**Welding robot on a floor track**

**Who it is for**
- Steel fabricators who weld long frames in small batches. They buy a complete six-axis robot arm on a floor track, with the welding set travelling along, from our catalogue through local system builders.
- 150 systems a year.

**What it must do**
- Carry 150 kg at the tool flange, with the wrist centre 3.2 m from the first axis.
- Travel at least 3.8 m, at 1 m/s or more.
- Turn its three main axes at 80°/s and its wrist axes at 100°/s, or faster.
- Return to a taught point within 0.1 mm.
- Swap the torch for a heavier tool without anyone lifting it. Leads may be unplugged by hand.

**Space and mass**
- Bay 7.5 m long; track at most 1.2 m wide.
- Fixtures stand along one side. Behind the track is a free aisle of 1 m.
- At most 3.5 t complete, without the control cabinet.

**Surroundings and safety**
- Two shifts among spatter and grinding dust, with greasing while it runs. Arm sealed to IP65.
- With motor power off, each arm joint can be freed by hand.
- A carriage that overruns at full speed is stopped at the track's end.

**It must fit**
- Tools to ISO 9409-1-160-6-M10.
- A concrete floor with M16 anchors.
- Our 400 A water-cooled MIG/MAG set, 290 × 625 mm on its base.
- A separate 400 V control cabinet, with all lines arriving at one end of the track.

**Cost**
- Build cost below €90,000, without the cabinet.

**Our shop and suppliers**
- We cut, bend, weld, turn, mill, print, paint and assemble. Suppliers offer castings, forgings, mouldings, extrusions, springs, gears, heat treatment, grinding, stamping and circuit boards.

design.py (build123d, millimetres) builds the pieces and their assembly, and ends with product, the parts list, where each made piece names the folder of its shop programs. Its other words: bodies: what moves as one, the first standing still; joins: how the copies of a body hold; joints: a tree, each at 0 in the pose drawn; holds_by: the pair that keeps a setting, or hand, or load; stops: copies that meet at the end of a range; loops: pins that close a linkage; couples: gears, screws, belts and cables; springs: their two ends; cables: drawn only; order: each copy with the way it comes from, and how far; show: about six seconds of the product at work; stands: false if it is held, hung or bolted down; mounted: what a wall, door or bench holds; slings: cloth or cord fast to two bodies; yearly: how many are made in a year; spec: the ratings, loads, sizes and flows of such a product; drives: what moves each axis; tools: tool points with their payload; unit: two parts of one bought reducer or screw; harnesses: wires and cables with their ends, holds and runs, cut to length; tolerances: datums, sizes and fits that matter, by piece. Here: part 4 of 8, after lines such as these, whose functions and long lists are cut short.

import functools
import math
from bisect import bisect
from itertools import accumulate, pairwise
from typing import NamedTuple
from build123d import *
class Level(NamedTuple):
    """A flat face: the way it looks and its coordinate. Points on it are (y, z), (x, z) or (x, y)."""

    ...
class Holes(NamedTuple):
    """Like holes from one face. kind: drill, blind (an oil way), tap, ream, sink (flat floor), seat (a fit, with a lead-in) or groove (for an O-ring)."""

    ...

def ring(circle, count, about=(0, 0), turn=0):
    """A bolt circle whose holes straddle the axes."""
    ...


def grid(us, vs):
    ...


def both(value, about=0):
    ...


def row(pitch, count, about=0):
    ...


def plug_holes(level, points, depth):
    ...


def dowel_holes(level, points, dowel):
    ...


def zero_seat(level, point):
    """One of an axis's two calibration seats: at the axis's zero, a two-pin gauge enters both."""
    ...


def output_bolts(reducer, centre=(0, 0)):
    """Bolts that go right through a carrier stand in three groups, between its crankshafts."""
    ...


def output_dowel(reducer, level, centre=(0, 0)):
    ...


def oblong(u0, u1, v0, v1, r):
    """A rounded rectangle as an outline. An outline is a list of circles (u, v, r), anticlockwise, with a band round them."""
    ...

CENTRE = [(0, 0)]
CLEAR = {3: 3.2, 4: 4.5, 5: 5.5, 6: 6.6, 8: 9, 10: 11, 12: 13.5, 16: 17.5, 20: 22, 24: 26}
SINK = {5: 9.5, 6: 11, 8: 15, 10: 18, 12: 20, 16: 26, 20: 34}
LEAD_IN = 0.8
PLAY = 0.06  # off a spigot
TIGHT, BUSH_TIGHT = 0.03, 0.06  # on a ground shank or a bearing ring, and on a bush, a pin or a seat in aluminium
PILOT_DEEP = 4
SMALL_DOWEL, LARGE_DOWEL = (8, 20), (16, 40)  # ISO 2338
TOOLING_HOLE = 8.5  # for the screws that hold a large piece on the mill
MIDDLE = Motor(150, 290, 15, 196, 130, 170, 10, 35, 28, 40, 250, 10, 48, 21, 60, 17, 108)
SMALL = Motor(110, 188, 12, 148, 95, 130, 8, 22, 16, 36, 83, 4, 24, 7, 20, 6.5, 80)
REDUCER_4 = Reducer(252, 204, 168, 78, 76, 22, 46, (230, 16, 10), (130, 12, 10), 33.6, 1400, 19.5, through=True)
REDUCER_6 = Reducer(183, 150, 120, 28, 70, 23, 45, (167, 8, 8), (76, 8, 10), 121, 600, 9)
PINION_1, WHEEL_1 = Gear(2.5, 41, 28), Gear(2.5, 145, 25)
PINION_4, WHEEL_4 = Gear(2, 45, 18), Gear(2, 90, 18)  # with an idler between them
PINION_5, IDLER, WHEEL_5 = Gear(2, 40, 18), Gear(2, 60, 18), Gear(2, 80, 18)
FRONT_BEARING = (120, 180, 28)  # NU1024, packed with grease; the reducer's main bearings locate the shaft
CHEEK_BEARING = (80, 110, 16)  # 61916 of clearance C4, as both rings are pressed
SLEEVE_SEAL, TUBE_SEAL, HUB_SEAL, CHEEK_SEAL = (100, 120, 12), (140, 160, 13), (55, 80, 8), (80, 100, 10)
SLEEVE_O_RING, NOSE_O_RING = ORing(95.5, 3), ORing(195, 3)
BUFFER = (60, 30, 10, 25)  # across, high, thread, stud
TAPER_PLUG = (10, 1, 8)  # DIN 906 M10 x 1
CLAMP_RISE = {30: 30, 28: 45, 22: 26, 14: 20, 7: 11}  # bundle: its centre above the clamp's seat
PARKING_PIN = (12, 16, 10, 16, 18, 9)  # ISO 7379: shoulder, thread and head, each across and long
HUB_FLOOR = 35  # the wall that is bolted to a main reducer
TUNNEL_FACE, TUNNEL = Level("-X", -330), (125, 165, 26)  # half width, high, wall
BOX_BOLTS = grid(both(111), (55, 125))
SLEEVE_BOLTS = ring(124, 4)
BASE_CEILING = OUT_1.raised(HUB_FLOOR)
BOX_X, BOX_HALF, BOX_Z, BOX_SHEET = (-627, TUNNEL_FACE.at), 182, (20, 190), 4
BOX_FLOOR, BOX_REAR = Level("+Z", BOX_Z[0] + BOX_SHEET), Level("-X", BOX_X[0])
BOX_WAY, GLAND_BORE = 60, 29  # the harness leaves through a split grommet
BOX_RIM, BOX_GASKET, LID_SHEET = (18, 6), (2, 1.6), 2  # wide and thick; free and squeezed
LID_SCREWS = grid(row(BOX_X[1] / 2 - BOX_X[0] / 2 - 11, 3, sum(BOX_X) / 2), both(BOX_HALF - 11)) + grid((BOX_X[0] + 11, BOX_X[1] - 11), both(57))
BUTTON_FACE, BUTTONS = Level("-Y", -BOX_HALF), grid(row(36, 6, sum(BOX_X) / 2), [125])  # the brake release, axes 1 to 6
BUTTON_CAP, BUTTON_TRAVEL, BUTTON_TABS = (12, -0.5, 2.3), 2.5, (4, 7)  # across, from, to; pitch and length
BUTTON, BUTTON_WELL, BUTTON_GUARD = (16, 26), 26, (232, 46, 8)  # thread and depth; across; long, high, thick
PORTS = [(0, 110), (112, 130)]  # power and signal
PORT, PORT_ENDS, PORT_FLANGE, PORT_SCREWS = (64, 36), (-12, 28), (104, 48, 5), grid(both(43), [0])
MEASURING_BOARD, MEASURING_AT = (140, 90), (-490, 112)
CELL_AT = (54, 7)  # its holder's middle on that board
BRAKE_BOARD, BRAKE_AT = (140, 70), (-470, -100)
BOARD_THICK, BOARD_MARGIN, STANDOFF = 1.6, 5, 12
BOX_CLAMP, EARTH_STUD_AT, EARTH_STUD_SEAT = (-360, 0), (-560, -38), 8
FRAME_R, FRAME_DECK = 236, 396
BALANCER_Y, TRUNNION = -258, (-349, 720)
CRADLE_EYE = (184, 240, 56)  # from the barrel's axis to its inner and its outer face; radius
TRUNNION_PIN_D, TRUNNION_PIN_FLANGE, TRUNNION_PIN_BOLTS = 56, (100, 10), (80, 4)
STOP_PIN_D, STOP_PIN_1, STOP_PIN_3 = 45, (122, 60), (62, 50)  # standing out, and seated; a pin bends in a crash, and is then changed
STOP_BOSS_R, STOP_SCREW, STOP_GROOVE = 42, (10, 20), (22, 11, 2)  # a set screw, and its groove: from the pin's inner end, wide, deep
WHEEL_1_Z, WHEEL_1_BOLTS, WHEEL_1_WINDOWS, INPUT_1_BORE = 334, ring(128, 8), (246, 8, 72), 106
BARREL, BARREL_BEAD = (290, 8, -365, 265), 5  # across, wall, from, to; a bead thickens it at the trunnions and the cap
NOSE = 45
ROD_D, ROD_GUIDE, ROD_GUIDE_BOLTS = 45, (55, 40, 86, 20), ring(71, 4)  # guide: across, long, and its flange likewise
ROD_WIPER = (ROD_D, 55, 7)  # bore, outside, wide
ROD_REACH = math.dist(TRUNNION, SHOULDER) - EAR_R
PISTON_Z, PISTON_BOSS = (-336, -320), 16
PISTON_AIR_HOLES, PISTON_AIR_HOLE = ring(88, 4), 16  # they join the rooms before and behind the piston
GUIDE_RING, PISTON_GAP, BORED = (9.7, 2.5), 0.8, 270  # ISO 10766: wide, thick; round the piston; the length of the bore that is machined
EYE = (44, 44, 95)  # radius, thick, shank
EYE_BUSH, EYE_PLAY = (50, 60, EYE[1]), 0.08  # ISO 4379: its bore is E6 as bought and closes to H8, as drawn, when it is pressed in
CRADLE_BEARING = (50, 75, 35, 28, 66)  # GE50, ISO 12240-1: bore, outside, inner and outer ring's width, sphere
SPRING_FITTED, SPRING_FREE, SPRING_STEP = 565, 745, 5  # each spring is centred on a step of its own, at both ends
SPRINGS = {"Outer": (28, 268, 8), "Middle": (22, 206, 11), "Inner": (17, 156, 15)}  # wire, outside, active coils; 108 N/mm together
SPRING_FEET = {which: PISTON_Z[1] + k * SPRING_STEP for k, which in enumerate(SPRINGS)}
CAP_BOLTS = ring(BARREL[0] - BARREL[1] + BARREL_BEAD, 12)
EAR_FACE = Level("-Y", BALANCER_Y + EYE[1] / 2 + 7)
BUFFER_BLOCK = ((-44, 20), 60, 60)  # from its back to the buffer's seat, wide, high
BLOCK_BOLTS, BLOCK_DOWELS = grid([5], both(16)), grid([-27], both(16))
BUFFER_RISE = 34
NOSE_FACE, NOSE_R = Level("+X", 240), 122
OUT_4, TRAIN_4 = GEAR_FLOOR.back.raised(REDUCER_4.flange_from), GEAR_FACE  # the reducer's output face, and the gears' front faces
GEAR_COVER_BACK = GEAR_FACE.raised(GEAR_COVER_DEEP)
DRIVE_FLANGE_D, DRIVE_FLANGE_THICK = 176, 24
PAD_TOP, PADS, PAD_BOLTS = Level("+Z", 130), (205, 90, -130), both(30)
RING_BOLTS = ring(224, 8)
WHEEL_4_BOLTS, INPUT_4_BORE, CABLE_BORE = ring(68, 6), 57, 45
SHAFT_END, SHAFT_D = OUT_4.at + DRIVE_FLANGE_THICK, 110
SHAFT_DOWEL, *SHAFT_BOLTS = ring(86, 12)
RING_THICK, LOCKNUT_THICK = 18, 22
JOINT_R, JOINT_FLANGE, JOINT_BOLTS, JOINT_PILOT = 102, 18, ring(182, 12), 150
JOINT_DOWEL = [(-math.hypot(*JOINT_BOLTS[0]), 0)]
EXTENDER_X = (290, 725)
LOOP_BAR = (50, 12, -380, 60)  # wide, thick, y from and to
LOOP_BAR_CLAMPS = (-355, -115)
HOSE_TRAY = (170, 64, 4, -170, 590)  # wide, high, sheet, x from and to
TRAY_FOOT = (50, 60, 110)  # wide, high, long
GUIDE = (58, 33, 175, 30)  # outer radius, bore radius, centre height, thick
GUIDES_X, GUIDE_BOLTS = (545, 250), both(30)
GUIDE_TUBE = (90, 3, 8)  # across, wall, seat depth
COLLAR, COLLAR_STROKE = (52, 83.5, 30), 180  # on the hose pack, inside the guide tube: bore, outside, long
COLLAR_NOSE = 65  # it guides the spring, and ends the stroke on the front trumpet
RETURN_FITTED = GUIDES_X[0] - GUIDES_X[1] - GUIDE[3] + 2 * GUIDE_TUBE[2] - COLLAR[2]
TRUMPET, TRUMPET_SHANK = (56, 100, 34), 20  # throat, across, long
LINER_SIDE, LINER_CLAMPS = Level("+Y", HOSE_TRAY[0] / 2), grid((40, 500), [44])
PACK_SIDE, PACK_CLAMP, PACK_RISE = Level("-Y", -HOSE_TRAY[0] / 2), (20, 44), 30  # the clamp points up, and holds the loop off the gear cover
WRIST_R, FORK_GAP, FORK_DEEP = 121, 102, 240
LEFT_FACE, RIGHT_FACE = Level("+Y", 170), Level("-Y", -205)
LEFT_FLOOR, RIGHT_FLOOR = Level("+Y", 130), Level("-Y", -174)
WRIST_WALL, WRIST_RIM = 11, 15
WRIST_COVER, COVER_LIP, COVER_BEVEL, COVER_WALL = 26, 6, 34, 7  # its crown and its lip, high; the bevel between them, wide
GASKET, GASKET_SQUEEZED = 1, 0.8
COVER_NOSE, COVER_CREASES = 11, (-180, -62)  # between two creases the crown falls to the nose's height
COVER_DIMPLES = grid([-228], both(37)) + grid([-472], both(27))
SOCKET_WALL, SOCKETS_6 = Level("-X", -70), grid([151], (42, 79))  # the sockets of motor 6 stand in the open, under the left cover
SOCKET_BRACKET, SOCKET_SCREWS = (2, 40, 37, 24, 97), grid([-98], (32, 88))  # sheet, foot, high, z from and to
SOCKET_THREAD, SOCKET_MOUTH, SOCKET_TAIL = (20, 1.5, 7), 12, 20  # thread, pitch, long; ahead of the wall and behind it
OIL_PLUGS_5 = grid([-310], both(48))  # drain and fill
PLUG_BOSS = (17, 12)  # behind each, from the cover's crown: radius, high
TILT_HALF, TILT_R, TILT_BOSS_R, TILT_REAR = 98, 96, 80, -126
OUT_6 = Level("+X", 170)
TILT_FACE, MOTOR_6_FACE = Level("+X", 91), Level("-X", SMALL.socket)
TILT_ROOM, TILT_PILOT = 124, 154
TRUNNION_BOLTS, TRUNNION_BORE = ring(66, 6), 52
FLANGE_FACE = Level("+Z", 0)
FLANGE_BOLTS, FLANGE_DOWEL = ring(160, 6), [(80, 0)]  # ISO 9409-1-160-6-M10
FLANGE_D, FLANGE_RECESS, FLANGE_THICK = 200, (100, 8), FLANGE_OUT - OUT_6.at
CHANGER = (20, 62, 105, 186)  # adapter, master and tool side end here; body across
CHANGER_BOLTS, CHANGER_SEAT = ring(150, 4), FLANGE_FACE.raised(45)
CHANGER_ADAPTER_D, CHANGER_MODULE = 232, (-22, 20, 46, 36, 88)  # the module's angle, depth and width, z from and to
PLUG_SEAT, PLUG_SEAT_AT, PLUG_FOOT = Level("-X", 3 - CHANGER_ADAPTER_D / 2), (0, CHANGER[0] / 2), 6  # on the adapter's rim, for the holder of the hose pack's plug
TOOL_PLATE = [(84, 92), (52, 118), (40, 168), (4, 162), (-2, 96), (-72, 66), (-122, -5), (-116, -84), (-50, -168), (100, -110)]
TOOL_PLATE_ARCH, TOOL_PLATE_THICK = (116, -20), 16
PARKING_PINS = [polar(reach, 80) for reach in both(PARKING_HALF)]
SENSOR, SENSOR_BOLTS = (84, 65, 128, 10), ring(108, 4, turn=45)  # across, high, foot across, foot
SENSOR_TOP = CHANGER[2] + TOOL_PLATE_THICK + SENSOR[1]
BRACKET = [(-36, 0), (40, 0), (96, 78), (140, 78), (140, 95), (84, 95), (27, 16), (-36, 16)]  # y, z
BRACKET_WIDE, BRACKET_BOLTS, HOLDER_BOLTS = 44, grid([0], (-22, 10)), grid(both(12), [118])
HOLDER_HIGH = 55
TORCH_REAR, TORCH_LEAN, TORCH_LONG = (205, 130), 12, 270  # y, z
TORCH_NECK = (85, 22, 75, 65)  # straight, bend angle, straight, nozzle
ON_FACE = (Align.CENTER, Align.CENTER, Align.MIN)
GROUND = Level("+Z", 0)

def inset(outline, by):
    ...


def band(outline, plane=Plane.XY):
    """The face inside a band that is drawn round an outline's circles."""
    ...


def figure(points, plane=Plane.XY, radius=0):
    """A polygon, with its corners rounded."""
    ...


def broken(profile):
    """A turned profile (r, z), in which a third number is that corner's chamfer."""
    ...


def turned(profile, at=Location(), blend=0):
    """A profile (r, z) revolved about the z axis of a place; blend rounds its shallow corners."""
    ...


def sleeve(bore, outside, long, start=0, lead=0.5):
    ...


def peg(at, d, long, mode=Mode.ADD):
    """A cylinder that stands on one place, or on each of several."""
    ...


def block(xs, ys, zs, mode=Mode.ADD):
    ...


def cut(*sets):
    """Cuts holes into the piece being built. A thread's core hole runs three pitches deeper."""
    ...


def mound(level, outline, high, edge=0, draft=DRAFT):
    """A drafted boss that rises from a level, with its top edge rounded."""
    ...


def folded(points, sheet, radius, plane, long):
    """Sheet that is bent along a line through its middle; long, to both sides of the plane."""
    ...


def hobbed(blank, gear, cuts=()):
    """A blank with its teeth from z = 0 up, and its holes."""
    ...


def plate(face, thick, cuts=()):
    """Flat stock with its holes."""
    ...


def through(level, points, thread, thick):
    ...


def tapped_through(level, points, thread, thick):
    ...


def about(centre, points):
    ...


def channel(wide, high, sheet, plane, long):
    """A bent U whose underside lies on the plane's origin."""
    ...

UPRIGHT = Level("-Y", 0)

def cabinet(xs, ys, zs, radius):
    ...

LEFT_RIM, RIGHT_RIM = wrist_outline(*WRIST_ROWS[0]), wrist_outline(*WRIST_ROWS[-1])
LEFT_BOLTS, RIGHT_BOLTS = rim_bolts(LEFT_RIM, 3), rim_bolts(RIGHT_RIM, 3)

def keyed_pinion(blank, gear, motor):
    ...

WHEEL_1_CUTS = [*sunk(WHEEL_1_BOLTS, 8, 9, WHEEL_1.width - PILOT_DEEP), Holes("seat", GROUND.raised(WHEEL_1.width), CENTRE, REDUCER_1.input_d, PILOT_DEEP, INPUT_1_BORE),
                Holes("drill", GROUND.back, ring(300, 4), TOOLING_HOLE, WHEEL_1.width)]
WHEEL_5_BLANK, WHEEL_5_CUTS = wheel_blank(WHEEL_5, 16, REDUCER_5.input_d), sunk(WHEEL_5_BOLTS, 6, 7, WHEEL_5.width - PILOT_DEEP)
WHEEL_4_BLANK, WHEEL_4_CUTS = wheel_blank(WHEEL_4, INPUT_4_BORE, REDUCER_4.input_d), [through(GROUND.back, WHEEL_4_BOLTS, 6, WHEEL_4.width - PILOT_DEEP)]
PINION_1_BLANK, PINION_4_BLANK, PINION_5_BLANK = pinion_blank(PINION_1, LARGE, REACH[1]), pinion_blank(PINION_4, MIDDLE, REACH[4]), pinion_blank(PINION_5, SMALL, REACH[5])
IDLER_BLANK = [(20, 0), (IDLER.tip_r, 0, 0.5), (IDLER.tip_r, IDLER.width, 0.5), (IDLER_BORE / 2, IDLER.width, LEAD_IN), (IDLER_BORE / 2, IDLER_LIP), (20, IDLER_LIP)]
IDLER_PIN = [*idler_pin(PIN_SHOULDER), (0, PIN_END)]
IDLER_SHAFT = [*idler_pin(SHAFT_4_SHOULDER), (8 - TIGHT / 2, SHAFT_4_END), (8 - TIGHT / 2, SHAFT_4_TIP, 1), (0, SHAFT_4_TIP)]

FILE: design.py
def wheel_1_blank():
    circle, count, d = WHEEL_1_WINDOWS
    windows = [Holes("sink", GROUND.back, points, size, WHEEL_1.width) for points, size in ((CENTRE, INPUT_1_BORE), (ring(circle, count), d))]
    return plate(band([(0, 0, WHEEL_1.tip_r)]), WHEEL_1.width, windows)


def make_axis_1_wheel():
    return hobbed(wheel_1_blank(), WHEEL_1, WHEEL_1_CUTS)


def make_axis_4_pinion():
    return keyed_pinion(PINION_4_BLANK, PINION_4, MIDDLE)


def make_axis_4_wheel():
    return hobbed(turned(WHEEL_4_BLANK), WHEEL_4, WHEEL_4_CUTS)


def make_axis_5_pinion():
    return keyed_pinion(PINION_5_BLANK, PINION_5, SMALL)


def make_idler():
    return hobbed(turned(IDLER_BLANK), IDLER)


def make_idler_pin():
    return turned(IDLER_PIN)


def make_idler_shaft():
    return turned(IDLER_SHAFT)


def make_axis_5_wheel():
    return hobbed(turned(WHEEL_5_BLANK), WHEEL_5, WHEEL_5_CUTS)


# ======== Turned pieces of the arm


def drilled_round(profile, cuts, blend=0):
    with BuildPart() as part:
        add(turned(profile, blend=blend))
        cut(*cuts)
    return part.part


SLEEVE_LONG, SLEEVE_FLANGE, SLEEVE_BORE = FRAME_DECK + 6 - BASE_CEILING.at, 6, 88
SLEEVE_GROOVE = both(SLEEVE_O_RING.wide / 2, HUB_FLOOR / 2)
CABLE_SLEEVE = [(SLEEVE_BORE / 2, -SLEEVE_FLANGE, 4), (70, -SLEEVE_FLANGE, 0.5), (70, 0), (SLEEVE_SEAL[0] / 2, 0), (SLEEVE_SEAL[0] / 2, SLEEVE_GROOVE[0]), *grid([SLEEVE_O_RING.bore / 2], SLEEVE_GROOVE),
                (SLEEVE_SEAL[0] / 2, SLEEVE_GROOVE[1]), (SLEEVE_SEAL[0] / 2, SLEEVE_LONG, 2), (SLEEVE_BORE / 2, SLEEVE_LONG, 2)]
CABLE_SLEEVE_CUTS = [through(GROUND.back.raised(SLEEVE_FLANGE), SLEEVE_BOLTS, 6, SLEEVE_FLANGE)]


def make_cable_sleeve():
    return drilled_round(CABLE_SLEEVE, CABLE_SLEEVE_CUTS)


def make_sleeve_cap():
    """A split rubber hood in the cable sleeve's mouth. It sheds spatter, and harness and hose pack turn freely in its thin lip"""
    seat, rim, lip = SLEEVE_BORE / 2 + 0.2, SLEEVE_SEAL[0] / 2, 39
    return turned([(seat - 4, -14), (seat, -14, 1.5), (seat, 0), (rim, 0), (rim, 3), (lip, 15), (lip, 14), (seat - 4, 3)])


def stop_groove(seated):
    return both(STOP_GROOVE[1] / 2, STOP_GROOVE[0] - seated)


def stop_pin_profile(long, seated):
    r, groove = (STOP_PIN_D - PLAY) / 2, stop_groove(seated)
    return [(0, -seated), (r, -seated, 1.5), (r, groove[0]), *grid([STOP_PIN_D / 2 - STOP_GROOVE[2]], groove), (r, groove[1]), (r, long, 3), (0, long)]


def make_stop_pin(long, seated):
    return turned(stop_pin_profile(long, seated))


SHAFT_SEAT = NOSE_FACE.at - FRONT_BEARING[2]  # the front bearing's rear face
SHAFT_THREAD = (FRONT_BEARING[0] - 5, 2, SHAFT_SEAT - 27, SHAFT_SEAT - 5)  # M115 x 2 for a KM23 locknut: from, to
SHAFT_FLANGE, SHAFT_FRONT, SHAFT_REAR = Level("-Z", EXTENDER_X[0] - JOINT_FLANGE), Level("+Z", EXTENDER_X[0]), Level("-Z", SHAFT_END)
SHAFT_OUTSIDE = [((SHAFT_D - PLAY) / 2, SHAFT_END, 1), ((SHAFT_D - PLAY) / 2, SHAFT_THREAD[2] - 2.5),
                 *[(SHAFT_THREAD[0] / 2, x) for x in SHAFT_THREAD[2:]], (56, SHAFT_THREAD[3]), (56, SHAFT_SEAT + 1),
                 (FRONT_BEARING[0] / 2 - 0.01, SHAFT_SEAT + 1, 1), (FRONT_BEARING[0] / 2 - 0.01, NOSE_FACE.at),
                 (TUBE_SEAL[0] / 2, NOSE_FACE.at, 2), (TUBE_SEAL[0] / 2, SHAFT_FLANGE.at), (JOINT_R, SHAFT_FLANGE.at, 1), (JOINT_R, EXTENDER_X[0], 1),
                 ((JOINT_PILOT - PLAY) / 2, EXTENDER_X[0]), ((JOINT_PILOT - PLAY) / 2, EXTENDER_X[0] + PILOT_DEEP, LEAD_IN)]
SHAFT_INSIDE = [(50, EXTENDER_X[0] + PILOT_DEEP), (50, NOSE_FACE.at + 12), (42, NOSE_FACE.at - 20), (42, SHAFT_END + 85), (28, SHAFT_END + 40), (28, SHAFT_END)]
SHAFT_CUTS = [
    tapped_through(SHAFT_FRONT, JOINT_BOLTS, 10, JOINT_FLANGE),
    dowel_holes(SHAFT_FRONT, JOINT_DOWEL, SMALL_DOWEL),
    Holes("tap", SHAFT_REAR, SHAFT_BOLTS, 12, 27),
    dowel_holes(SHAFT_REAR, [SHAFT_DOWEL], SMALL_DOWEL),
    zero_seat(Level("+X", JOINT_R), (0, EXTENDER_X[0] - JOINT_FLANGE / 2)),
]
DRIVE_FACE = Level("-Z", OUT_4.at)
DRIVE_FLANGE = [(HUB_SEAL[0] / 2, OUT_4.at, LEAD_IN), (REDUCER_4.carrier_d / 2, OUT_4.at), (REDUCER_4.carrier_d / 2, OUT_4.at - PILOT_DEEP, LEAD_IN), (DRIVE_FLANGE_D / 2, OUT_4.at - PILOT_DEEP, 0.5),
                (DRIVE_FLANGE_D / 2, SHAFT_END + PILOT_DEEP, 1), (SHAFT_D / 2, SHAFT_END + PILOT_DEEP, LEAD_IN), (SHAFT_D / 2, SHAFT_END), (HUB_SEAL[0] / 2, SHAFT_END)]
DRIVE_FLANGE_CUTS = [
    Holes("sink", DRIVE_FACE, SHAFT_BOLTS, SINK[12], 13),
    through(DRIVE_FACE.raised(-13), SHAFT_BOLTS, 12, DRIVE_FLANGE_THICK - 13),
    Holes("tap", DRIVE_FACE, output_bolts(REDUCER_4), 10, 18),
    output_dowel(REDUCER_4, DRIVE_FACE),
    dowel_holes(SHAFT_REAR.back, [SHAFT_DOWEL], SMALL_DOWEL),
]
TUBE_END, TUBE_SEAT = GEAR_COVER_BACK.at - 4, (HUB_SEAL[0] + BUSH_TIGHT) / 2
CABLE_TUBE = [(CABLE_BORE / 2, TUBE_END, 2), (HUB_SEAL[0] / 2, TUBE_END, 1.5), (HUB_SEAL[0] / 2, OUT_4.at - 1), (TUBE_SEAT, OUT_4.at), (TUBE_SEAT, SHAFT_END - 1, 1), (CABLE_BORE / 2, SHAFT_END - 1, 2)]


def make_drive_flange():
    """Between reducer 4 and the tube shaft"""
    return drilled_round(DRIVE_FLANGE, DRIVE_FLANGE_CUTS)


def make_cable_tube():
    """It takes the wrist's cables through the oil of axis 4"""
    return turned(CABLE_TUBE)


def make_tube_shaft():
    return drilled_round(SHAFT_OUTSIDE + SHAFT_INSIDE, SHAFT_CUTS)


EXTENDER_FOOT, EXTENDER_FLANGE = SHAFT_FRONT.raised(JOINT_FLANGE), Level("-Z", EXTENDER_X[1] - JOINT_FLANGE)  # the heads of both bolt rings lie on these, in the open
EXTENDER_SKIN = [(81, EXTENDER_FOOT.at), (81, EXTENDER_FOOT.at + 30), (82, 520), (79, 570), (79, EXTENDER_FLANGE.at)]
EXTENDER_ROOM = [(68, EXTENDER_X[1] + PILOT_DEEP), (68, 565), (70, 515), (70, EXTENDER_X[0] + PILOT_DEEP + 1)]
EXTENDER = [(JOINT_PILOT / 2, EXTENDER_X[0] + PILOT_DEEP + 1), (JOINT_PILOT / 2, EXTENDER_X[0], LEAD_IN), (JOINT_R, EXTENDER_X[0]), (JOINT_R, EXTENDER_FOOT.at), *EXTENDER_SKIN,
            (JOINT_R, EXTENDER_FLANGE.at), (JOINT_R, EXTENDER_X[1]), ((JOINT_PILOT - PLAY) / 2, EXTENDER_X[1]), ((JOINT_PILOT - PLAY) / 2, EXTENDER_X[1] + PILOT_DEEP, LEAD_IN), *EXTENDER_ROOM]
EXTENDER_CUTS = [holes for end in (SHAFT_FRONT.back, Level("+Z", EXTENDER_X[1])) for holes in (through(end, JOINT_BOLTS, 10, JOINT_FLANGE), dowel_holes(end, JOINT_DOWEL, SMALL_DOWEL))]


def make_arm_extender():
    return drilled_round(EXTENDER, EXTENDER_CUTS)


SEAL_RING = [(77, 0), (NOSE_R, 0, 0.5), (NOSE_R, RING_THICK, 2), (TUBE_SEAL[1] / 2, RING_THICK, LEAD_IN), (TUBE_SEAL[1] / 2, RING_THICK - TUBE_SEAL[2]), (77, RING_THICK - TUBE_SEAL[2])]
SEAL_RING_CUTS = [through(GROUND.raised(RING_THICK), RING_BOLTS, 8, RING_THICK)]


def make_seal_ring():
    return drilled_round(SEAL_RING, SEAL_RING_CUTS)


TRUNNION_LONG = LEFT_FLOOR.at - TILT_HALF + PILOT_DEEP
TILT_TRUNNION = [(TRUNNION_BORE / 2, 0, 1), (CHEEK_BEARING[0] / 2 + 0.005, 0, 1.5), (CHEEK_BEARING[0] / 2 + 0.005, TRUNNION_LONG), (45, TRUNNION_LONG), (45, TRUNNION_LONG + 3, 1), (TRUNNION_BORE / 2, TRUNNION_LONG + 3, 1)]
TILT_TRUNNION_CUTS = [Holes("sink", GROUND.raised(TRUNNION_LONG + 3), TRUNNION_BOLTS, SINK[6], 9), through(GROUND.raised(TRUNNION_LONG - 6), TRUNNION_BOLTS, 6, TRUNNION_LONG - 6)]


def make_tilt_trunnion():
    return drilled_round(TILT_TRUNNION, TILT_TRUNNION_CUTS)


CASE_6_SEAT, MOTOR_6_SEAT = Level("+Z", OUT_6.at - REDUCER_6.flange_to), Level("-Z", MOTOR_6_FACE.at)
MOTOR_PLATE = [(SMALL.pilot / 2, MOTOR_6_SEAT.at, LEAD_IN), ((TILT_PILOT - PLAY) / 2, MOTOR_6_SEAT.at, LEAD_IN), ((TILT_PILOT - PLAY) / 2, TILT_FACE.at), (TILT_R, TILT_FACE.at, 0.5), (TILT_R, CASE_6_SEAT.at, 3),
               (REDUCER_6.body_d / 2, CASE_6_SEAT.at, LEAD_IN), (REDUCER_6.body_d / 2, OUT_6.at - REDUCER_6.width - 1), (SMALL.pilot / 2, OUT_6.at - REDUCER_6.width - 1)]
OIL_PORTS_6 = [Holes("tap", side, [(0, OUT_6.at - REDUCER_6.width + 3)], TAPER_PLUG[0], 11, fine=TAPER_PLUG[1]) for side in (Level("+Y", TILT_R), Level("-Y", -TILT_R))]
MOTOR_PLATE_CUTS = [
    through(Level("-Z", TILT_FACE.at), ring(*REDUCER_6.case_bolts[:2]), 8, CASE_6_SEAT.at - TILT_FACE.at),
    tapped_through(MOTOR_6_SEAT, ring(SMALL.circle, 4), 8, 16),
    *OIL_PORTS_6,
    *[Holes("drill", port.level, port.points, 6, 25) for port in OIL_PORTS_6],
    zero_seat(Level("+Y", TILT_R), (0, 116)),  # on top, where the fork is open
]


def make_motor_plate():
    return drilled_round(MOTOR_PLATE, MOTOR_PLATE_CUTS)


FLANGE_SEAT = FLANGE_FACE.raised(-19)
TOOL_FLANGE = [(0, -FLANGE_THICK), (REDUCER_6.carrier_d / 2, -FLANGE_THICK), (REDUCER_6.carrier_d / 2, -FLANGE_THICK - PILOT_DEEP, LEAD_IN), (72, -FLANGE_THICK - PILOT_DEEP), (FLANGE_D / 2, -24),
               (FLANGE_D / 2, 0, 1), (FLANGE_RECESS[0] / 2, 0, LEAD_IN), (FLANGE_RECESS[0] / 2, -FLANGE_RECESS[1]), (0, -FLANGE_RECESS[1])]
TOOL_FLANGE_CUTS = [
    Holes("sink", FLANGE_FACE.raised(-FLANGE_RECESS[1]), output_bolts(REDUCER_6), SINK[10], -FLANGE_SEAT.at - FLANGE_RECESS[1]),
    through(FLANGE_SEAT, output_bolts(REDUCER_6), 10, FLANGE_THICK + FLANGE_SEAT.at),
    Holes("tap", FLANGE_FACE, FLANGE_BOLTS, 10, 18),
    Holes("ream", FLANGE_FACE, FLANGE_DOWEL, 10, 12),
    output_dowel(REDUCER_6, Level("-Z", -FLANGE_THICK)),
    zero_seat(Level("+Y", FLANGE_D / 2), (0, -12)),
]


def make_tool_flange():
    return drilled_round(TOOL_FLANGE, TOOL_FLANGE_CUTS)


# ======== Balancer


BARREL_R, BARREL_BORE_R = BARREL[0] / 2, BARREL[0] / 2 - BARREL[1]
TRUNNION_SHOULDER = CRADLE_EYE[0] - 8
TRUNNION_AT = TRUNNION_SHOULDER - CRADLE_BEARING[3] / 2  # the bearings' centres
BARREL_REAR, BARREL_NOSE = Level("-Z", BARREL[2]), Level("+Z", BARREL[3] + NOSE)
NOSE_STEPS = [(SPRINGS[which][1] / 2 + 1, foot + SPRING_FITTED - back) for which, foot in SPRING_FEET.items() for back in (SPRING_STEP, 0)]
BEAD_R = BARREL_R + BARREL_BEAD
BARREL_SKIN = [(0, BARREL[2]), (BEAD_R, BARREL[2]), (BEAD_R, BARREL[2] + 24), (BARREL_R, BARREL[2] + 34), (BARREL_R, BARREL[3] - 8), (BARREL_R - 16, BARREL[3] + 8),
               (60, BARREL[3] + 14), (44, BARREL_NOSE.at), (0, BARREL_NOSE.at)]
BARREL_ROOM = [(0, BARREL[2] - 15), (BARREL_BORE_R, BARREL[2] - 15), (BARREL_BORE_R, NOSE_STEPS[0][1] - 6), *NOSE_STEPS, (24, NOSE_STEPS[-1][1]), (24, BARREL_NOSE.at + 10), (0, BARREL_NOSE.at + 10)]
BARREL_BORE = Holes("seat", BARREL_REAR, CENTRE, 2 * BARREL_BORE_R, BORED, 2 * BARREL_BORE_R - 6)  # H9, where the piston's guide ring runs
BARREL_BOSSES, BARREL_BOSS_R = [Level("+Y", TRUNNION_SHOULDER), Level("-Y", -TRUNNION_SHOULDER)], 52
BARREL_SEATS = [holes for boss in BARREL_BOSSES for holes in (
    Holes("seat", boss, CENTRE, CRADLE_BEARING[1], CRADLE_BEARING[3]), Holes("sink", boss.raised(-CRADLE_BEARING[3]), CENTRE, CRADLE_BEARING[4], 4.5))]
BARREL_CUTS = [
    Holes("seat", BARREL_NOSE, CENTRE, *ROD_GUIDE[:2], 48),
    Holes("tap", BARREL_NOSE, ROD_GUIDE_BOLTS, 6, 14),
    Holes("tap", BARREL_REAR, CAP_BOLTS, 6, 13),
    Holes("drill", Level("+Z", BARREL[3] + 14), ring(186, 4), TOOLING_HOLE, 30),  # vents
]


@functools.cache
def balancer_barrel_outside():
    with BuildPart() as barrel:
        add(turned(BARREL_SKIN, blend=0))
        add(turned([(0, -68), (BARREL_R - 1, -68), (BEAD_R, -58), (BEAD_R, 58), (BARREL_R - 1, 68), (0, 68)]))  # the trunnions' belt
        for boss in BARREL_BOSSES:
            peg(boss.back.spot(), 2 * BARREL_BOSS_R, 45)
    return barrel.part


def make_balancer_barrel():
    with BuildPart() as barrel:
        add(balancer_barrel_outside())
        add(turned(BARREL_ROOM), mode=Mode.SUBTRACT)
        cut(BARREL_BORE, *BARREL_CUTS, *BARREL_SEATS)
    return barrel.part


CAP_SEAT, CAP_CROWN = GROUND.raised(10), GROUND.raised(44)
BALANCER_CAP = [(BARREL_BORE_R - 8, 0), (BEAD_R, 0), (BEAD_R - 1, 14), (BEAD_R - 24, 34), (70, CAP_CROWN.at), (0, CAP_CROWN.at), (0, 16), (69, 24), (BEAD_R - 33, 17), (BARREL_BORE_R - 9, 9)]
BALANCER_CAP_CUTS = [Holes("sink", CAP_SEAT.raised(18), CAP_BOLTS, 15, 18), through(CAP_SEAT, CAP_BOLTS, 6, CAP_SEAT.at),
                     plug_holes(CAP_CROWN, CENTRE, 32)]  # a jacking screw here takes the springs' preload while the eye is fitted


def make_balancer_cap():
    return drilled_round(BALANCER_CAP, BALANCER_CAP_CUTS, 10)


EYE_SIDE = EAR_FACE.at - BALANCER_Y - EYE[1] / 2 - 0.3
EAR_PIN_END = GROUND.raised(EYE_SIDE + EYE[1] + 0.6)
EAR_PIN_FOOT = Level("-Z", -46)
EAR_JOURNAL_R, EAR_SHANK_R, EAR_COLLAR_R = (EYE_BUSH[0] - EYE_PLAY) / 2, (EYE_BUSH[0] + BUSH_TIGHT) / 2, 33
EAR_RELIEF = 1.5  # radius of the half-round neck on each side of the collar
EAR_NECKS = [(EAR_JOURNAL_R, EYE_SIDE + EAR_RELIEF), (EAR_SHANK_R, -EAR_RELIEF)]
EAR_PIN = [(0, EAR_PIN_FOOT.at), (EAR_SHANK_R, EAR_PIN_FOOT.at, 1.5), (EAR_SHANK_R, 0), (EAR_COLLAR_R, 0), (EAR_COLLAR_R, EYE_SIDE),
           (EAR_JOURNAL_R, EYE_SIDE), (EAR_JOURNAL_R, EAR_PIN_END.at, 1.5), (0, EAR_PIN_END.at)]
EAR_PIN_CUTS = [Holes("tap", end, CENTRE, 12, 24) for end in (EAR_PIN_END, EAR_PIN_FOOT)]
EAR_WASHER = sleeve(CLEAR[12], 70, 6)
ROD_END, ROD_THREAD = ROD_REACH - EYE[2], (30, 2, 40)
ROD_TAIL, ROD_SHOULDER = PISTON_Z[0] - 35, PISTON_Z[1] + PISTON_BOSS
ROD_RELIEF = (3, 13.5)  # a round-bottomed neck at each shoulder: its radius, and the rod's there
ROD_FLATS = (41, ROD_END - 32, ROD_END - 8)  # for a spanner: across, from, to
PISTON_ROD = [(0, ROD_TAIL), (ROD_THREAD[0] / 2, ROD_TAIL, 2), (ROD_THREAD[0] / 2, ROD_SHOULDER), ((ROD_D - PLAY) / 2, ROD_SHOULDER, 1), ((ROD_D - PLAY) / 2, ROD_END, 1),
              (ROD_THREAD[0] / 2, ROD_END), (ROD_THREAD[0] / 2, ROD_END + ROD_THREAD[2], 2), (0, ROD_END + ROD_THREAD[2])]
ROD_NECKS = (ROD_SHOULDER - ROD_RELIEF[0], ROD_END + ROD_RELIEF[0])
ROD_THREADS = [(ROD_TAIL, PISTON_Z[0] + 6), (ROD_END + ROD_THREAD[2], ROD_END + 2 * ROD_RELIEF[0])]
PISTON_BORE_R = ROD_THREAD[0] / 2 + 0.25
PISTON_R, RING_FLOOR_R, RING_GROOVE = BARREL_BORE_R - PISTON_GAP, BARREL_BORE_R - GUIDE_RING[1] - PLAY, both(GUIDE_RING[0] / 2, sum(PISTON_Z) / 2)
PISTON_STEPS = [(outside / 2 - wire - 0.5, z) for (wire, outside, _), ends in zip(SPRINGS.values(), pairwise([*SPRING_FEET.values(), ROD_SHOULDER])) for z in ends]
PISTON = [(PISTON_BORE_R, PISTON_Z[0], 0.5), (PISTON_R, PISTON_Z[0], 0.5), (PISTON_R, RING_GROOVE[0]), *grid([RING_FLOOR_R], RING_GROOVE), (PISTON_R, RING_GROOVE[1]),
          (PISTON_R, PISTON_Z[1], 0.5), *PISTON_STEPS, (PISTON_BORE_R, ROD_SHOULDER, 0.5)]
PISTON_CUTS = [Holes("drill", Level("-Z", PISTON_Z[0]), PISTON_AIR_HOLES, PISTON_AIR_HOLE, ROD_SHOULDER - PISTON_Z[0])]
WIPER_SEAT = ROD_GUIDE[3] - ROD_WIPER[2]
GUIDE_BUSH = [(ROD_D / 2, 1 - ROD_GUIDE[1], 1), ((ROD_GUIDE[0] - PLAY) / 2, 1 - ROD_GUIDE[1], 1), ((ROD_GUIDE[0] - PLAY) / 2, 0), (ROD_GUIDE[2] / 2, 0), (ROD_GUIDE[2] / 2, ROD_GUIDE[3], 1),
              (ROD_WIPER[1] / 2, ROD_GUIDE[3], 0.5), (ROD_WIPER[1] / 2, WIPER_SEAT), (ROD_D / 2, WIPER_SEAT)]
GUIDE_BUSH_CUTS = [through(GROUND.raised(ROD_GUIDE[3]), ROD_GUIDE_BOLTS, 6, ROD_GUIDE[3])]


def make_rod_guide():
    return drilled_round(GUIDE_BUSH, GUIDE_BUSH_CUTS)


def make_ear_pin():
    with BuildPart() as pin:
        with BuildSketch(Plane.XZ):
            Polygon(*broken(EAR_PIN), align=None)
            with Locations(EAR_NECKS):
                Circle(EAR_RELIEF, mode=Mode.SUBTRACT)
        revolve(axis=Axis.Z)
        cut(*EAR_PIN_CUTS)
    return pin.part


def make_ear_washer():
    return turned(EAR_WASHER)


def make_piston_rod():
    across, *along = ROD_FLATS
    with BuildPart() as rod:
        with BuildSketch(Plane.XZ):
            Polygon(*broken(PISTON_ROD), align=None)
            with Locations(grid([sum(ROD_RELIEF)], ROD_NECKS)):
                Circle(ROD_RELIEF[0], mode=Mode.SUBTRACT)
        revolve(axis=Axis.Z)
        for side in both(1):
            block(both(ROD_D / 2), (side * across / 2, side * ROD_D), along, Mode.SUBTRACT)
    return rod.part


def make_piston():
    return drilled_round(PISTON, PISTON_CUTS)


def make_guide_ring():
    """A scarf-cut strip that is wrapped into the piston's groove, and bears the piston and the springs' rear ends in the bore."""
    wide, thick = GUIDE_RING
    return turned(sleeve(2 * RING_FLOOR_R, 2 * (RING_FLOOR_R + thick), wide - 0.2, RING_GROOVE[0] + 0.1, 0.3))


def make_spring(wire, outside, _, fitted=SPRING_FITTED):
    with BuildPart() as spring:
        peg(Location(), outside, fitted)
        peg(Location(), outside - 2 * wire, fitted, Mode.SUBTRACT)
    return spring.part


EYE_OUTLINE = [(0, 0, EYE[0]), (-20, 6 - EYE[2], 6), (20, 6 - EYE[2], 6)]
EYE_CUTS = [Holes("seat", GROUND.raised(EYE[1]), CENTRE, *EYE_BUSH[1:]), Holes("tap", Level("-Y", -EYE[2]), [(0, EYE[1] / 2)], ROD_THREAD[0], ROD_THREAD[2] + 4, fine=ROD_THREAD[1])]
PIN_STEP = TRUNNION_AT + CRADLE_BEARING[2] / 2 - CRADLE_EYE[1]
PIN_TIP, PIN_HEAD = PIN_STEP - CRADLE_BEARING[2] + 1, GROUND.raised(TRUNNION_PIN_FLANGE[1])
TRUNNION_PIN = [(0, PIN_TIP), (CRADLE_BEARING[0] / 2 - 0.01, PIN_TIP, 1.5), (CRADLE_BEARING[0] / 2 - 0.01, PIN_STEP), ((TRUNNION_PIN_D - PLAY) / 2, PIN_STEP, 0.5),
                ((TRUNNION_PIN_D - PLAY) / 2, 0), (TRUNNION_PIN_FLANGE[0] / 2, 0), (TRUNNION_PIN_FLANGE[0] / 2, PIN_HEAD.at, 2), (0, PIN_HEAD.at)]
TRUNNION_PIN_CUTS = [through(PIN_HEAD, ring(*TRUNNION_PIN_BOLTS), 8, PIN_HEAD.at), Holes("tap", PIN_HEAD, CENTRE, 12, 24)]  # the thread is for a puller


def make_rod_eye():
    return plate(band(EYE_OUTLINE), EYE[1], EYE_CUTS)


def make_trunnion_pin():
    return drilled_round(TRUNNION_PIN, TRUNNION_PIN_CUTS)


def make_cradle_inner_ring():
    bore, outside, wide, _, sphere = CRADLE_BEARING
    with BuildPart() as inner:
        add(turned(sleeve(bore, outside, wide, -wide / 2)))
        Sphere(sphere / 2 - 0.05, mode=Mode.INTERSECT)
    return inner.part


def make_cradle_outer_ring():
    bore, outside, _, wide, sphere = CRADLE_BEARING
    with BuildPart() as outer:
        add(turned(sleeve(bore, outside + TIGHT, wide, -wide / 2)))
        Sphere(sphere / 2, mode=Mode.SUBTRACT)
    return outer.part


def make_bush(bore, outside, long):
    return turned(sleeve(bore, outside + BUSH_TIGHT, long))


BUFFER_BLOCK_CUTS = [
    through(GROUND.raised(BUFFER_BLOCK[2]), BLOCK_BOLTS, 12, BUFFER_BLOCK[2]),
    Holes("ream", GROUND.back, BLOCK_DOWELS, LARGE_DOWEL[0], BUFFER_BLOCK[2]),  # through, so that the last pass is reamed with the block screwed to the arm
    Holes("tap", Level("+X", BUFFER_BLOCK[0][1]), [(0, BUFFER_RISE)], BUFFER[2], BUFFER[3] + 3),
]


def make_buffer_block():
    along, wide, high = BUFFER_BLOCK
    with BuildPart() as holder:
        block(along, both(wide / 2), (0, high))
        cut(*BUFFER_BLOCK_CUTS)
    return holder.part


# ======== Covers, connector box and boards


def wrist_cover_cuts(face, bolts):
    return [Holes("sink", face.raised(COVER_WALL + 11), bolts, SINK[6], 11), through(face.raised(COVER_WALL), bolts, 6, COVER_WALL)]


LEFT_COVER_CUTS = wrist_cover_cuts(LEFT_FACE, LEFT_BOLTS) + [Holes("sink", LEFT_FACE.raised(WRIST_COVER), COVER_DIMPLES, 14, 1.5)]
RIGHT_COVER_CUTS = wrist_cover_cuts(RIGHT_FACE, RIGHT_BOLTS) + [Holes("sink", RIGHT_FACE.raised(WRIST_COVER), OIL_PLUGS_5, 24, 1), plug_holes(RIGHT_FACE.raised(WRIST_COVER - 1), OIL_PLUGS_5, 14)]

def wrist_gasket(rim, bolts):
    with BuildPart() as gasket:
        with BuildSketch():
            add(band(rim))
            add(band(inset(rim, WRIST_RIM)), mode=Mode.SUBTRACT)
            with Locations(bolts):
                Circle(CLEAR[6] / 2, mode=Mode.SUBTRACT)
        extrude(amount=GASKET)
    return gasket.part


def make_cable_cover_gasket():
    return wrist_gasket(LEFT_RIM, LEFT_BOLTS)


def make_gear_cover_gasket():
    return wrist_gasket(RIGHT_RIM, RIGHT_BOLTS)


def wrist_dish(face, rim, wall=0):
    """A cover's outside: a lip, a wide bevel and a crown that falls toward the nose; or with a wall the room under it."""
    crown, nose, (rear, front) = WRIST_COVER - wall, COVER_NOSE - wall, COVER_CREASES
    rows = [(-8, WRIST_RIM), (COVER_LIP + 3, WRIST_RIM + 0.5), (crown, COVER_BEVEL + 2)] if wall else [(0, 0), (COVER_LIP, 0.3), (crown, COVER_BEVEL)]
    fall = [(2 * rear - front, 2 * crown - nose), (front, nose), (2 * WRIST_R, nose), (2 * WRIST_R, 2 * crown)]
    with BuildPart() as dish:
        loft([band(inset(rim, by), face.raised(high).plane) for high, by in rows], ruled=True)
        extrude(figure([(x, face.raised(high).at) for x, high in fall]), 2 * WRIST_R, both=True, mode=Mode.SUBTRACT)
    return dish.part


def wrist_cover_room(face, rim, plugs=()):
    with BuildPart() as room:
        add(wrist_dish(face, rim, COVER_WALL))
        for plug in plugs:
            add(mound(face.raised(WRIST_COVER).back, [(*plug, PLUG_BOSS[0])], PLUG_BOSS[1], draft=10), mode=Mode.SUBTRACT)
    return room.part


def wrist_cover(face, rim, cuts, plugs=()):
    with BuildPart() as cover:
        add(wrist_dish(face, rim))
        add(wrist_cover_room(face, rim, plugs), mode=Mode.SUBTRACT)
        cut(*cuts)
    return cover.part


def make_wrist_cable_cover():
    return wrist_cover(LEFT_FACE, LEFT_RIM, LEFT_COVER_CUTS)


def make_wrist_gear_cover():
    return wrist_cover(RIGHT_FACE, RIGHT_RIM, RIGHT_COVER_CUTS, OIL_PLUGS_5)


def make_socket_bracket():
    sheet, foot, high, *ends = SOCKET_BRACKET
    x, y = SOCKET_WALL.at + sheet / 2, LEFT_FLOOR.at + sheet / 2
    with BuildPart() as bracket:
        add(folded([(SOCKET_WALL.at - foot, y), (x, y), (x, LEFT_FLOOR.at + high)], sheet, 1.25 * sheet, Plane.XY.offset(sum(ends) / 2), ends[1] - ends[0]))
        cut(through(LEFT_FLOOR.raised(sheet), SOCKET_SCREWS, 5, sheet), Holes("sink", SOCKET_WALL, SOCKETS_6, SOCKET_THREAD[0] + 0.2, sheet))
    return bracket.part


def make_lead_socket(mouth):
    """A bulkhead socket on the end of a motor's lead; z = 0 is the face on which its nut bears."""
    (thread, _, long), sheet = SOCKET_THREAD, SOCKET_BRACKET[0]
    with BuildPart() as socket:
        add(turned([(0, -SOCKET_TAIL), (mouth / 2, -SOCKET_TAIL, 2), (mouth / 2, -sheet), (thread / 2, -sheet), (thread / 2, long, 0.6), (mouth / 2, long), (mouth / 2, SOCKET_MOUTH), (0, SOCKET_MOUTH)]))
        add(Pos(0, 0, -sheet - 4) * hexagon(22, 4))
    return socket.part


def make_socket_nut():
    return hexagon(24, 3, bore=SOCKET_THREAD[0])


def board_holes(board, centre=(0, 0)):
    return grid(both(board[0] / 2 - BOARD_MARGIN, centre[0]), both(board[1] / 2 - BOARD_MARGIN, centre[1]))


BOARD_SCREWS = board_holes(MEASURING_BOARD, MEASURING_AT) + board_holes(BRAKE_BOARD, BRAKE_AT)
BOX_WAY_AT, BOX_TOP = (BOX_CLAMP[1], BOX_FLOOR.at + CLAMP_RISE[28]), Level("+Z", BOX_Z[1])
BOX_CUTS = [
    through(TUNNEL_FACE.back, BOX_BOLTS, 8, BOX_SHEET),
    through(BOX_FLOOR, [BOX_CLAMP], 8, BOX_SHEET),
    tapped_through(BOX_FLOOR, BOARD_SCREWS, 3, BOX_SHEET),
    tapped_through(BOX_REAR, [point for port in PORTS for point in about(port, PORT_SCREWS)], 4, BOX_SHEET),
    tapped_through(BOX_FLOOR, [EARTH_STUD_AT], 6, BOX_SHEET),
]
BOX_WALL_TOP, BOX_OUTLINE = BOX_Z[1] - BOX_RIM[1], oblong(*BOX_X, *both(BOX_HALF), 2)
BOX_MOUTH = oblong(BOX_X[0] + BOX_RIM[0], BOX_X[1] - BOX_RIM[0], *both(BOX_HALF - BOX_RIM[0]), 6)
BOX_RIM_CUTS = [tapped_through(GROUND.raised(BOX_RIM[1]), LID_SCREWS, 4, BOX_RIM[1])]


def make_connector_box():
    """Its floor and ends. The two sides and the rim are welded on, with unbroken seams."""
    floor = Plane((sum(BOX_X) / 2, 0, BOX_Z[0]), x_dir=(1, 0, 0), z_dir=(0, -1, 0))
    with BuildPart() as box:
        add(channel(BOX_X[1] - BOX_X[0], BOX_WALL_TOP - BOX_Z[0], BOX_SHEET, floor, 2 * (BOX_HALF - BOX_SHEET)))
        with BuildSketch(BOX_REAR.plane), Locations(PORTS):
            RectangleRounded(PORT[0] + 1, PORT[1] + 1, 3)
        extrude(amount=BOX_SHEET, mode=Mode.SUBTRACT)
        cut(*BOX_CUTS, Holes("sink", TUNNEL_FACE.back, [BOX_WAY_AT], BOX_WAY, BOX_SHEET))
    return box.part


def box_side(cuts=()):
    with BuildPart() as side:
        with BuildSketch(BUTTON_FACE.plane) as outline:
            with Locations((BOX_X[0], BOX_Z[0])):
                Rectangle(BOX_X[1] - BOX_X[0], BOX_WALL_TOP - BOX_Z[0], align=Align.MIN)
            fillet(outline.vertices().group_by(Axis.Y)[0], 2.25 * BOX_SHEET)
        extrude(amount=-BOX_SHEET)
        cut(*cuts)
    return side.part


def make_box_side():
    return box_side()


def make_button_panel():
    return box_side([Holes("sink", BUTTON_FACE, BUTTONS, BUTTON[0] + 0.2, BOX_SHEET)])


def make_button_guard():
    """Each button lies at the bottom of its own well."""
    long, high, thick = BUTTON_GUARD
    outline = oblong(*both(long / 2, sum(BOX_X) / 2), *both(high / 2, BUTTONS[0][1]), 8)
    return plate(band(outline, BUTTON_FACE.plane), thick, [Holes("sink", BUTTON_FACE.raised(thick), BUTTONS, BUTTON_WELL, thick)])


def box_frame(thick, cuts):
    with BuildPart() as frame:
        with BuildSketch():
            add(band(BOX_OUTLINE))
            add(band(BOX_MOUTH), mode=Mode.SUBTRACT)
        extrude(amount=thick)
        cut(*cuts)
    return frame.part


def make_box_rim():
    return box_frame(BOX_RIM[1], BOX_RIM_CUTS)


def make_box_gasket():
    return box_frame(BOX_GASKET[0], [through(GROUND.raised(BOX_GASKET[0]), LID_SCREWS, 4, BOX_GASKET[0])])


def make_box_lid():
    return plate(band(BOX_OUTLINE), LID_SHEET, [through(GROUND.raised(LID_SHEET), LID_SCREWS, 4, LID_SHEET)])


def make_box_grommet():
    r, half = BOX_WAY / 2, BOX_SHEET / 2
    side = [(r, half), (r + 2, half), (r + 2, half + 3), (GLAND_BORE / 2, half + 3, 1)]
    return turned(side + [(x, -z, *lead) for x, z, *lead in side[::-1]])


def make_button_body():
    """z = 0 is the panel's outer face."""
    (thread, deep), (pitch, tab), well, floor = BUTTON, BUTTON_TABS, BUTTON_CAP[0] / 2 + 0.1, BUTTON_CAP[1] - BUTTON_TRAVEL - 0.1
    with BuildPart() as body:
        add(turned([(0, -deep), (7, -deep), (7, -15), (thread / 2, -15), (thread / 2, 0), (9, 0), (9, 2, 0.8), (well, 2), (well, floor), (0, floor)]))
        for x in row(pitch, 3):  # solder tabs
            block(both(0.25, x), both(1.4), (-deep - tab, -deep))
        peg(Level("+X", -thread / 2).spot(0, 2 - deep - tab), 1.2, thread, Mode.SUBTRACT)
    return body.part


def make_button_cap():
    across, back, face = BUTTON_CAP
    with BuildPart() as cap:
        peg(Pos(0, 0, back), across, face - back)
        fillet(cap.edges().sort_by(Axis.Z)[-1], 0.25)
    return cap.part


def make_button_nut():
    return hexagon(18, 3, bore=BUTTON[0])


def bare_board(size, holes=()):
    with BuildPart() as board:
        Box(*size, BOARD_THICK, align=ON_FACE)
        cut(through(GROUND.raised(BOARD_THICK), [*board_holes(size), *holes], 3, BOARD_THICK))
    return board.part


def make_measuring_board():
    return bare_board(MEASURING_BOARD, about(CELL_AT, grid([0], both(8.5))))


def make_brake_board():
    return bare_board(BRAKE_BOARD)


def make_panel_socket():
    """A heavy-duty bulkhead socket; z = 0 is the panel's outer face."""
    with BuildPart() as socket:
        extrude(band(oblong(*both(PORT_FLANGE[0] / 2), *both(PORT_FLANGE[1] / 2), 6)), PORT_FLANGE[2])
        extrude(band(oblong(*both(PORT[0] / 2), *both(PORT[1] / 2), 4), Plane.XY.offset(PORT_ENDS[0])), PORT_ENDS[1] - PORT_ENDS[0])
        cut(through(GROUND.raised(PORT_FLANGE[2]), PORT_SCREWS, 4, PORT_FLANGE[2]))
    return socket.part


def resolver_nets(axis):
    """The resolver's three windings, and the thermistor in the motor's."""
    return ["EXC", "GND", f"SIN{axis}", "MID", f"COS{axis}", "MID", f"TEMP{axis}", "GND"]


SIGNAL_NETS = ["+24V", "GND", "A", "B"]
BRAKE_NETS = [*(f"BRAKE{axis}" for axis in range(1, 7)), "RELEASE", "+24V", *["GND"] * 8]
BUTTON_NETS = [*["+24V"] * 6, *BRAKE_NETS[:6]]


# ======== Hose tray and tool

LOOP_BAR_CUTS = [through(GROUND.raised(LOOP_BAR[1]), grid([0], PAD_BOLTS), 10, LOOP_BAR[1]), tapped_through(GROUND.raised(LOOP_BAR[1]), grid([0], LOOP_BAR_CLAMPS), 8, LOOP_BAR[1])]
TRAY_FOOT_CUTS = [through(GROUND.raised(TRAY_FOOT[1]), grid(PAD_BOLTS, [0]), 10, TRAY_FOOT[1])]
HOSE_TRAY_CUTS = [
    through(GROUND.raised(HOSE_TRAY[2]), grid(PADS[1:], PAD_BOLTS), 10, HOSE_TRAY[2]),
    through(GROUND.raised(HOSE_TRAY[2]), grid(GUIDES_X, GUIDE_BOLTS), 8, HOSE_TRAY[2]),
    through(LINER_SIDE, LINER_CLAMPS, 8, HOSE_TRAY[2]),
    through(PACK_SIDE, [PACK_CLAMP], 8, HOSE_TRAY[2]),
]
GUIDE_OUTLINE = [(0, GUIDE[2], GUIDE[0]), (-42, 4, 4), (42, 4, 4)]
GUIDE_CUTS = [
    Holes("seat", GROUND.raised(GUIDE[3]), [(0, GUIDE[2])], GUIDE_TUBE[0] + 0.4, GUIDE_TUBE[2]),
    Holes("sink", GROUND.raised(GUIDE[3] - GUIDE_TUBE[2]), [(0, GUIDE[2])], 2 * GUIDE[1], GUIDE[3] - GUIDE_TUBE[2]),
    Holes("tap", UPRIGHT, grid(GUIDE_BOLTS, [GUIDE[3] / 2]), 8, 20),
]
GUIDE_TUBE_LONG = GUIDES_X[0] - GUIDES_X[1] - GUIDE[3] + 2 * GUIDE_TUBE[2] - 0.4


def make_loop_bar():
    with BuildPart() as bar:
        block(both(LOOP_BAR[0] / 2), LOOP_BAR[2:], (0, LOOP_BAR[1]))
        cut(*LOOP_BAR_CUTS)
    return bar.part


def make_tray_foot():
    wide, high, long = TRAY_FOOT
    with BuildPart() as foot:
        Box(long, wide, high, align=ON_FACE)
        cut(*TRAY_FOOT_CUTS)
    return foot.part


def make_hose_tray():
    with BuildPart() as tray:
        add(channel(*HOSE_TRAY[:3], Plane.YZ.offset(sum(HOSE_TRAY[3:]) / 2), HOSE_TRAY[4] - HOSE_TRAY[3]))
        cut(*HOSE_TRAY_CUTS)
    return tray.part


def make_hose_guide():
    return plate(band(GUIDE_OUTLINE), GUIDE[3], GUIDE_CUTS)


def make_guide_tube():
    with BuildPart() as tube:
        peg(Location(), GUIDE_TUBE[0], GUIDE_TUBE_LONG)
        peg(Location(), GUIDE_TUBE[0] - 2 * GUIDE_TUBE[1], GUIDE_TUBE_LONG, Mode.SUBTRACT)
    return tube.part


def make_hose_collar():
    """Sprung pawls in its two halves sit in the conduit's ribs. Past the spring's stroke they ride over, so that no turn of the wrist tears the pack. They are left out"""
    bore, outside, long = COLLAR
    tip = long + RETURN_FITTED - COLLAR_STROKE + GUIDE[3] - GUIDE_TUBE[2] - TRUMPET_SHANK
    return turned([(bore / 2, 0, 1.5), (outside / 2, 0, 1.5), (outside / 2, long, 1.5), (COLLAR_NOSE / 2, long), (COLLAR_NOSE / 2, tip, 0.5), (bore / 2, tip, 1.5)])


def make_hose_trumpet():
    """A flared mouth on each hose guide, over which the pack slides."""
    (throat, across, long), seat = TRUMPET, GUIDE[1] + BUSH_TIGHT / 2
    return turned([(throat / 2, -TRUMPET_SHANK), (seat, -TRUMPET_SHANK, 1), (seat, 0), (across / 2, 0), (across / 2, long / 2), (across / 2 - 6, long), (throat / 2 + 6, long), (throat / 2, long / 2)], blend=5)


ADAPTER_FACE, CHANGER_PILOT = FLANGE_FACE.raised(CHANGER[0]), (FLANGE_RECESS[0] - PLAY) / 2
CHANGER_ADAPTER = [(30, -5), (CHANGER_PILOT, -5, LEAD_IN), (CHANGER_PILOT, 0), (CHANGER_ADAPTER_D / 2, 0, 1), (CHANGER_ADAPTER_D / 2, CHANGER[0], 1),
                   (FLANGE_RECESS[0] / 2, CHANGER[0], LEAD_IN), (FLANGE_RECESS[0] / 2, CHANGER[0] - 6), (30, CHANGER[0] - 6)]
CHANGER_ADAPTER_CUTS = [through(ADAPTER_FACE, FLANGE_BOLTS + FLANGE_DOWEL, 10, CHANGER[0]),
                        Holes("sink", PLUG_SEAT.raised(4), [PLUG_SEAT_AT], 44, 4), Holes("tap", PLUG_SEAT, [PLUG_SEAT_AT], 8, 17)]


def make_changer_adapter():
    return drilled_round(CHANGER_ADAPTER, CHANGER_ADAPTER_CUTS)


def make_changer_master():
    """Its dowel reaches through the adapter into the flange."""
    start, end, _, across = CHANGER
    with BuildPart() as master:
        add(turned([(0, start - 5), (CHANGER_PILOT, start - 5, LEAD_IN), (CHANGER_PILOT, start), (across / 2, start, 1), (across / 2, end, 2), (30, end), (30, end + 22, 4), (0, end + 22)]))
        peg(ADAPTER_FACE.back.spots(FLANGE_DOWEL), 9.98, start + 9)
        cut(Holes("sink", FLANGE_FACE.raised(end), FLANGE_BOLTS, SINK[10], end - CHANGER_SEAT.at), through(CHANGER_SEAT, FLANGE_BOLTS, 10, CHANGER_SEAT.at - start))
    return master.part


def make_changer_module():
    """The block on the master's side that holds the lock's sensors."""
    angle, deep, wide, *along = CHANGER_MODULE
    with BuildPart() as module:
        with Locations(Rot(0, 0, angle)):
            add(cabinet((CHANGER[3] / 2 - 10, CHANGER[3] / 2 + deep), both(wide / 2), along, 4))
        peg(Location(), CHANGER[3], CHANGER[2], Mode.SUBTRACT)
    return module.part


CHANGER_CUT = Holes("tap", FLANGE_FACE.raised(CHANGER[2]), CHANGER_BOLTS, 8, 16)
TOOL_PLATE_TOP = FLANGE_FACE.raised(CHANGER[2] + TOOL_PLATE_THICK)
TOOL_PLATE_CUTS = [through(GROUND.raised(TOOL_PLATE_THICK), CHANGER_BOLTS, 8, TOOL_PLATE_THICK), tapped_through(GROUND.raised(TOOL_PLATE_THICK), SENSOR_BOLTS, 8, TOOL_PLATE_THICK),
                   tapped_through(GROUND.back, PARKING_PINS, PARKING_PIN[2], TOOL_PLATE_THICK)]
SENSOR_CUT = Holes("tap", GROUND.raised(SENSOR[1]), BRACKET_BOLTS, 8, 17)
BRACKET_CUTS = [through(GROUND.raised(BRACKET[-1][1]), BRACKET_BOLTS, 8, BRACKET[-1][1]), tapped_through(GROUND.raised(BRACKET[4][1]), HOLDER_BOLTS, 8, 17)]


def make_changer_tool_side():
    _, start, end, across = CHANGER
    return drilled_round([(0, start + 22), (30, start + 22), (30, start), (across / 2, start, 2), (across / 2, end - 14), (across / 2 - 9, end - 8), (across / 2 - 9, end), (0, end)], [CHANGER_CUT])


def make_tool_plate():
    with BuildSketch() as outline:
        with BuildLine():
            Polyline(*TOOL_PLATE)
            ThreePointArc(TOOL_PLATE[-1], TOOL_PLATE_ARCH, TOOL_PLATE[0])
        make_face()
        fillet(outline.vertices(), 12)
    return plate(outline.sketch, TOOL_PLATE_THICK, TOOL_PLATE_CUTS)


def make_collision_mount():
    across, high, foot_d, foot = SENSOR
    profile = [(0, 0), (foot_d / 2, 0), (foot_d / 2, foot, 1), (across / 2 + 2, foot), (across / 2 + 2, high / 2), (across / 2, high / 2), (across / 2, high, 4), (0, high)]
    return drilled_round(profile, [SENSOR_CUT, through(GROUND.raised(foot), SENSOR_BOLTS, 8, foot)])


def make_torch_bracket():
    return plate(figure(BRACKET, Plane.YZ.offset(-BRACKET_WIDE / 2), 6.5), BRACKET_WIDE, BRACKET_CUTS)


AT_TORCH = Location((0, *TORCH_REAR), (TORCH_LEAN, 0, 0))
AT_NECK = AT_TORCH * Pos(0, 0, TORCH_LONG + TORCH_NECK[0]) * Rot(TORCH_NECK[1], 0, 0)
HOLDER_TOP = FLANGE_FACE.raised(SENSOR_TOP + BRACKET[4][1] + HOLDER_HIGH)
TORCH_BODY = [(0, 0), (34, 0, 8), (34, 58, 8), (22, 58), (22, TORCH_LONG - 40), (25, TORCH_LONG - 40), (25, TORCH_LONG, 6), (0, TORCH_LONG)]
INLET_LONG = 60
TORCH_INLET = Location((0, 0, 140), (0, 0, -55)) * Rot(130, 0, 0) * Pos(0, 0, INLET_LONG)  # from the right, so that no tilt pinches the hose pack on the fork
TORCH_SOCKET, TORCH_PLUG = (33, 2, 14), (40, 30)  # the central connector's thread, pitch and length; across, long
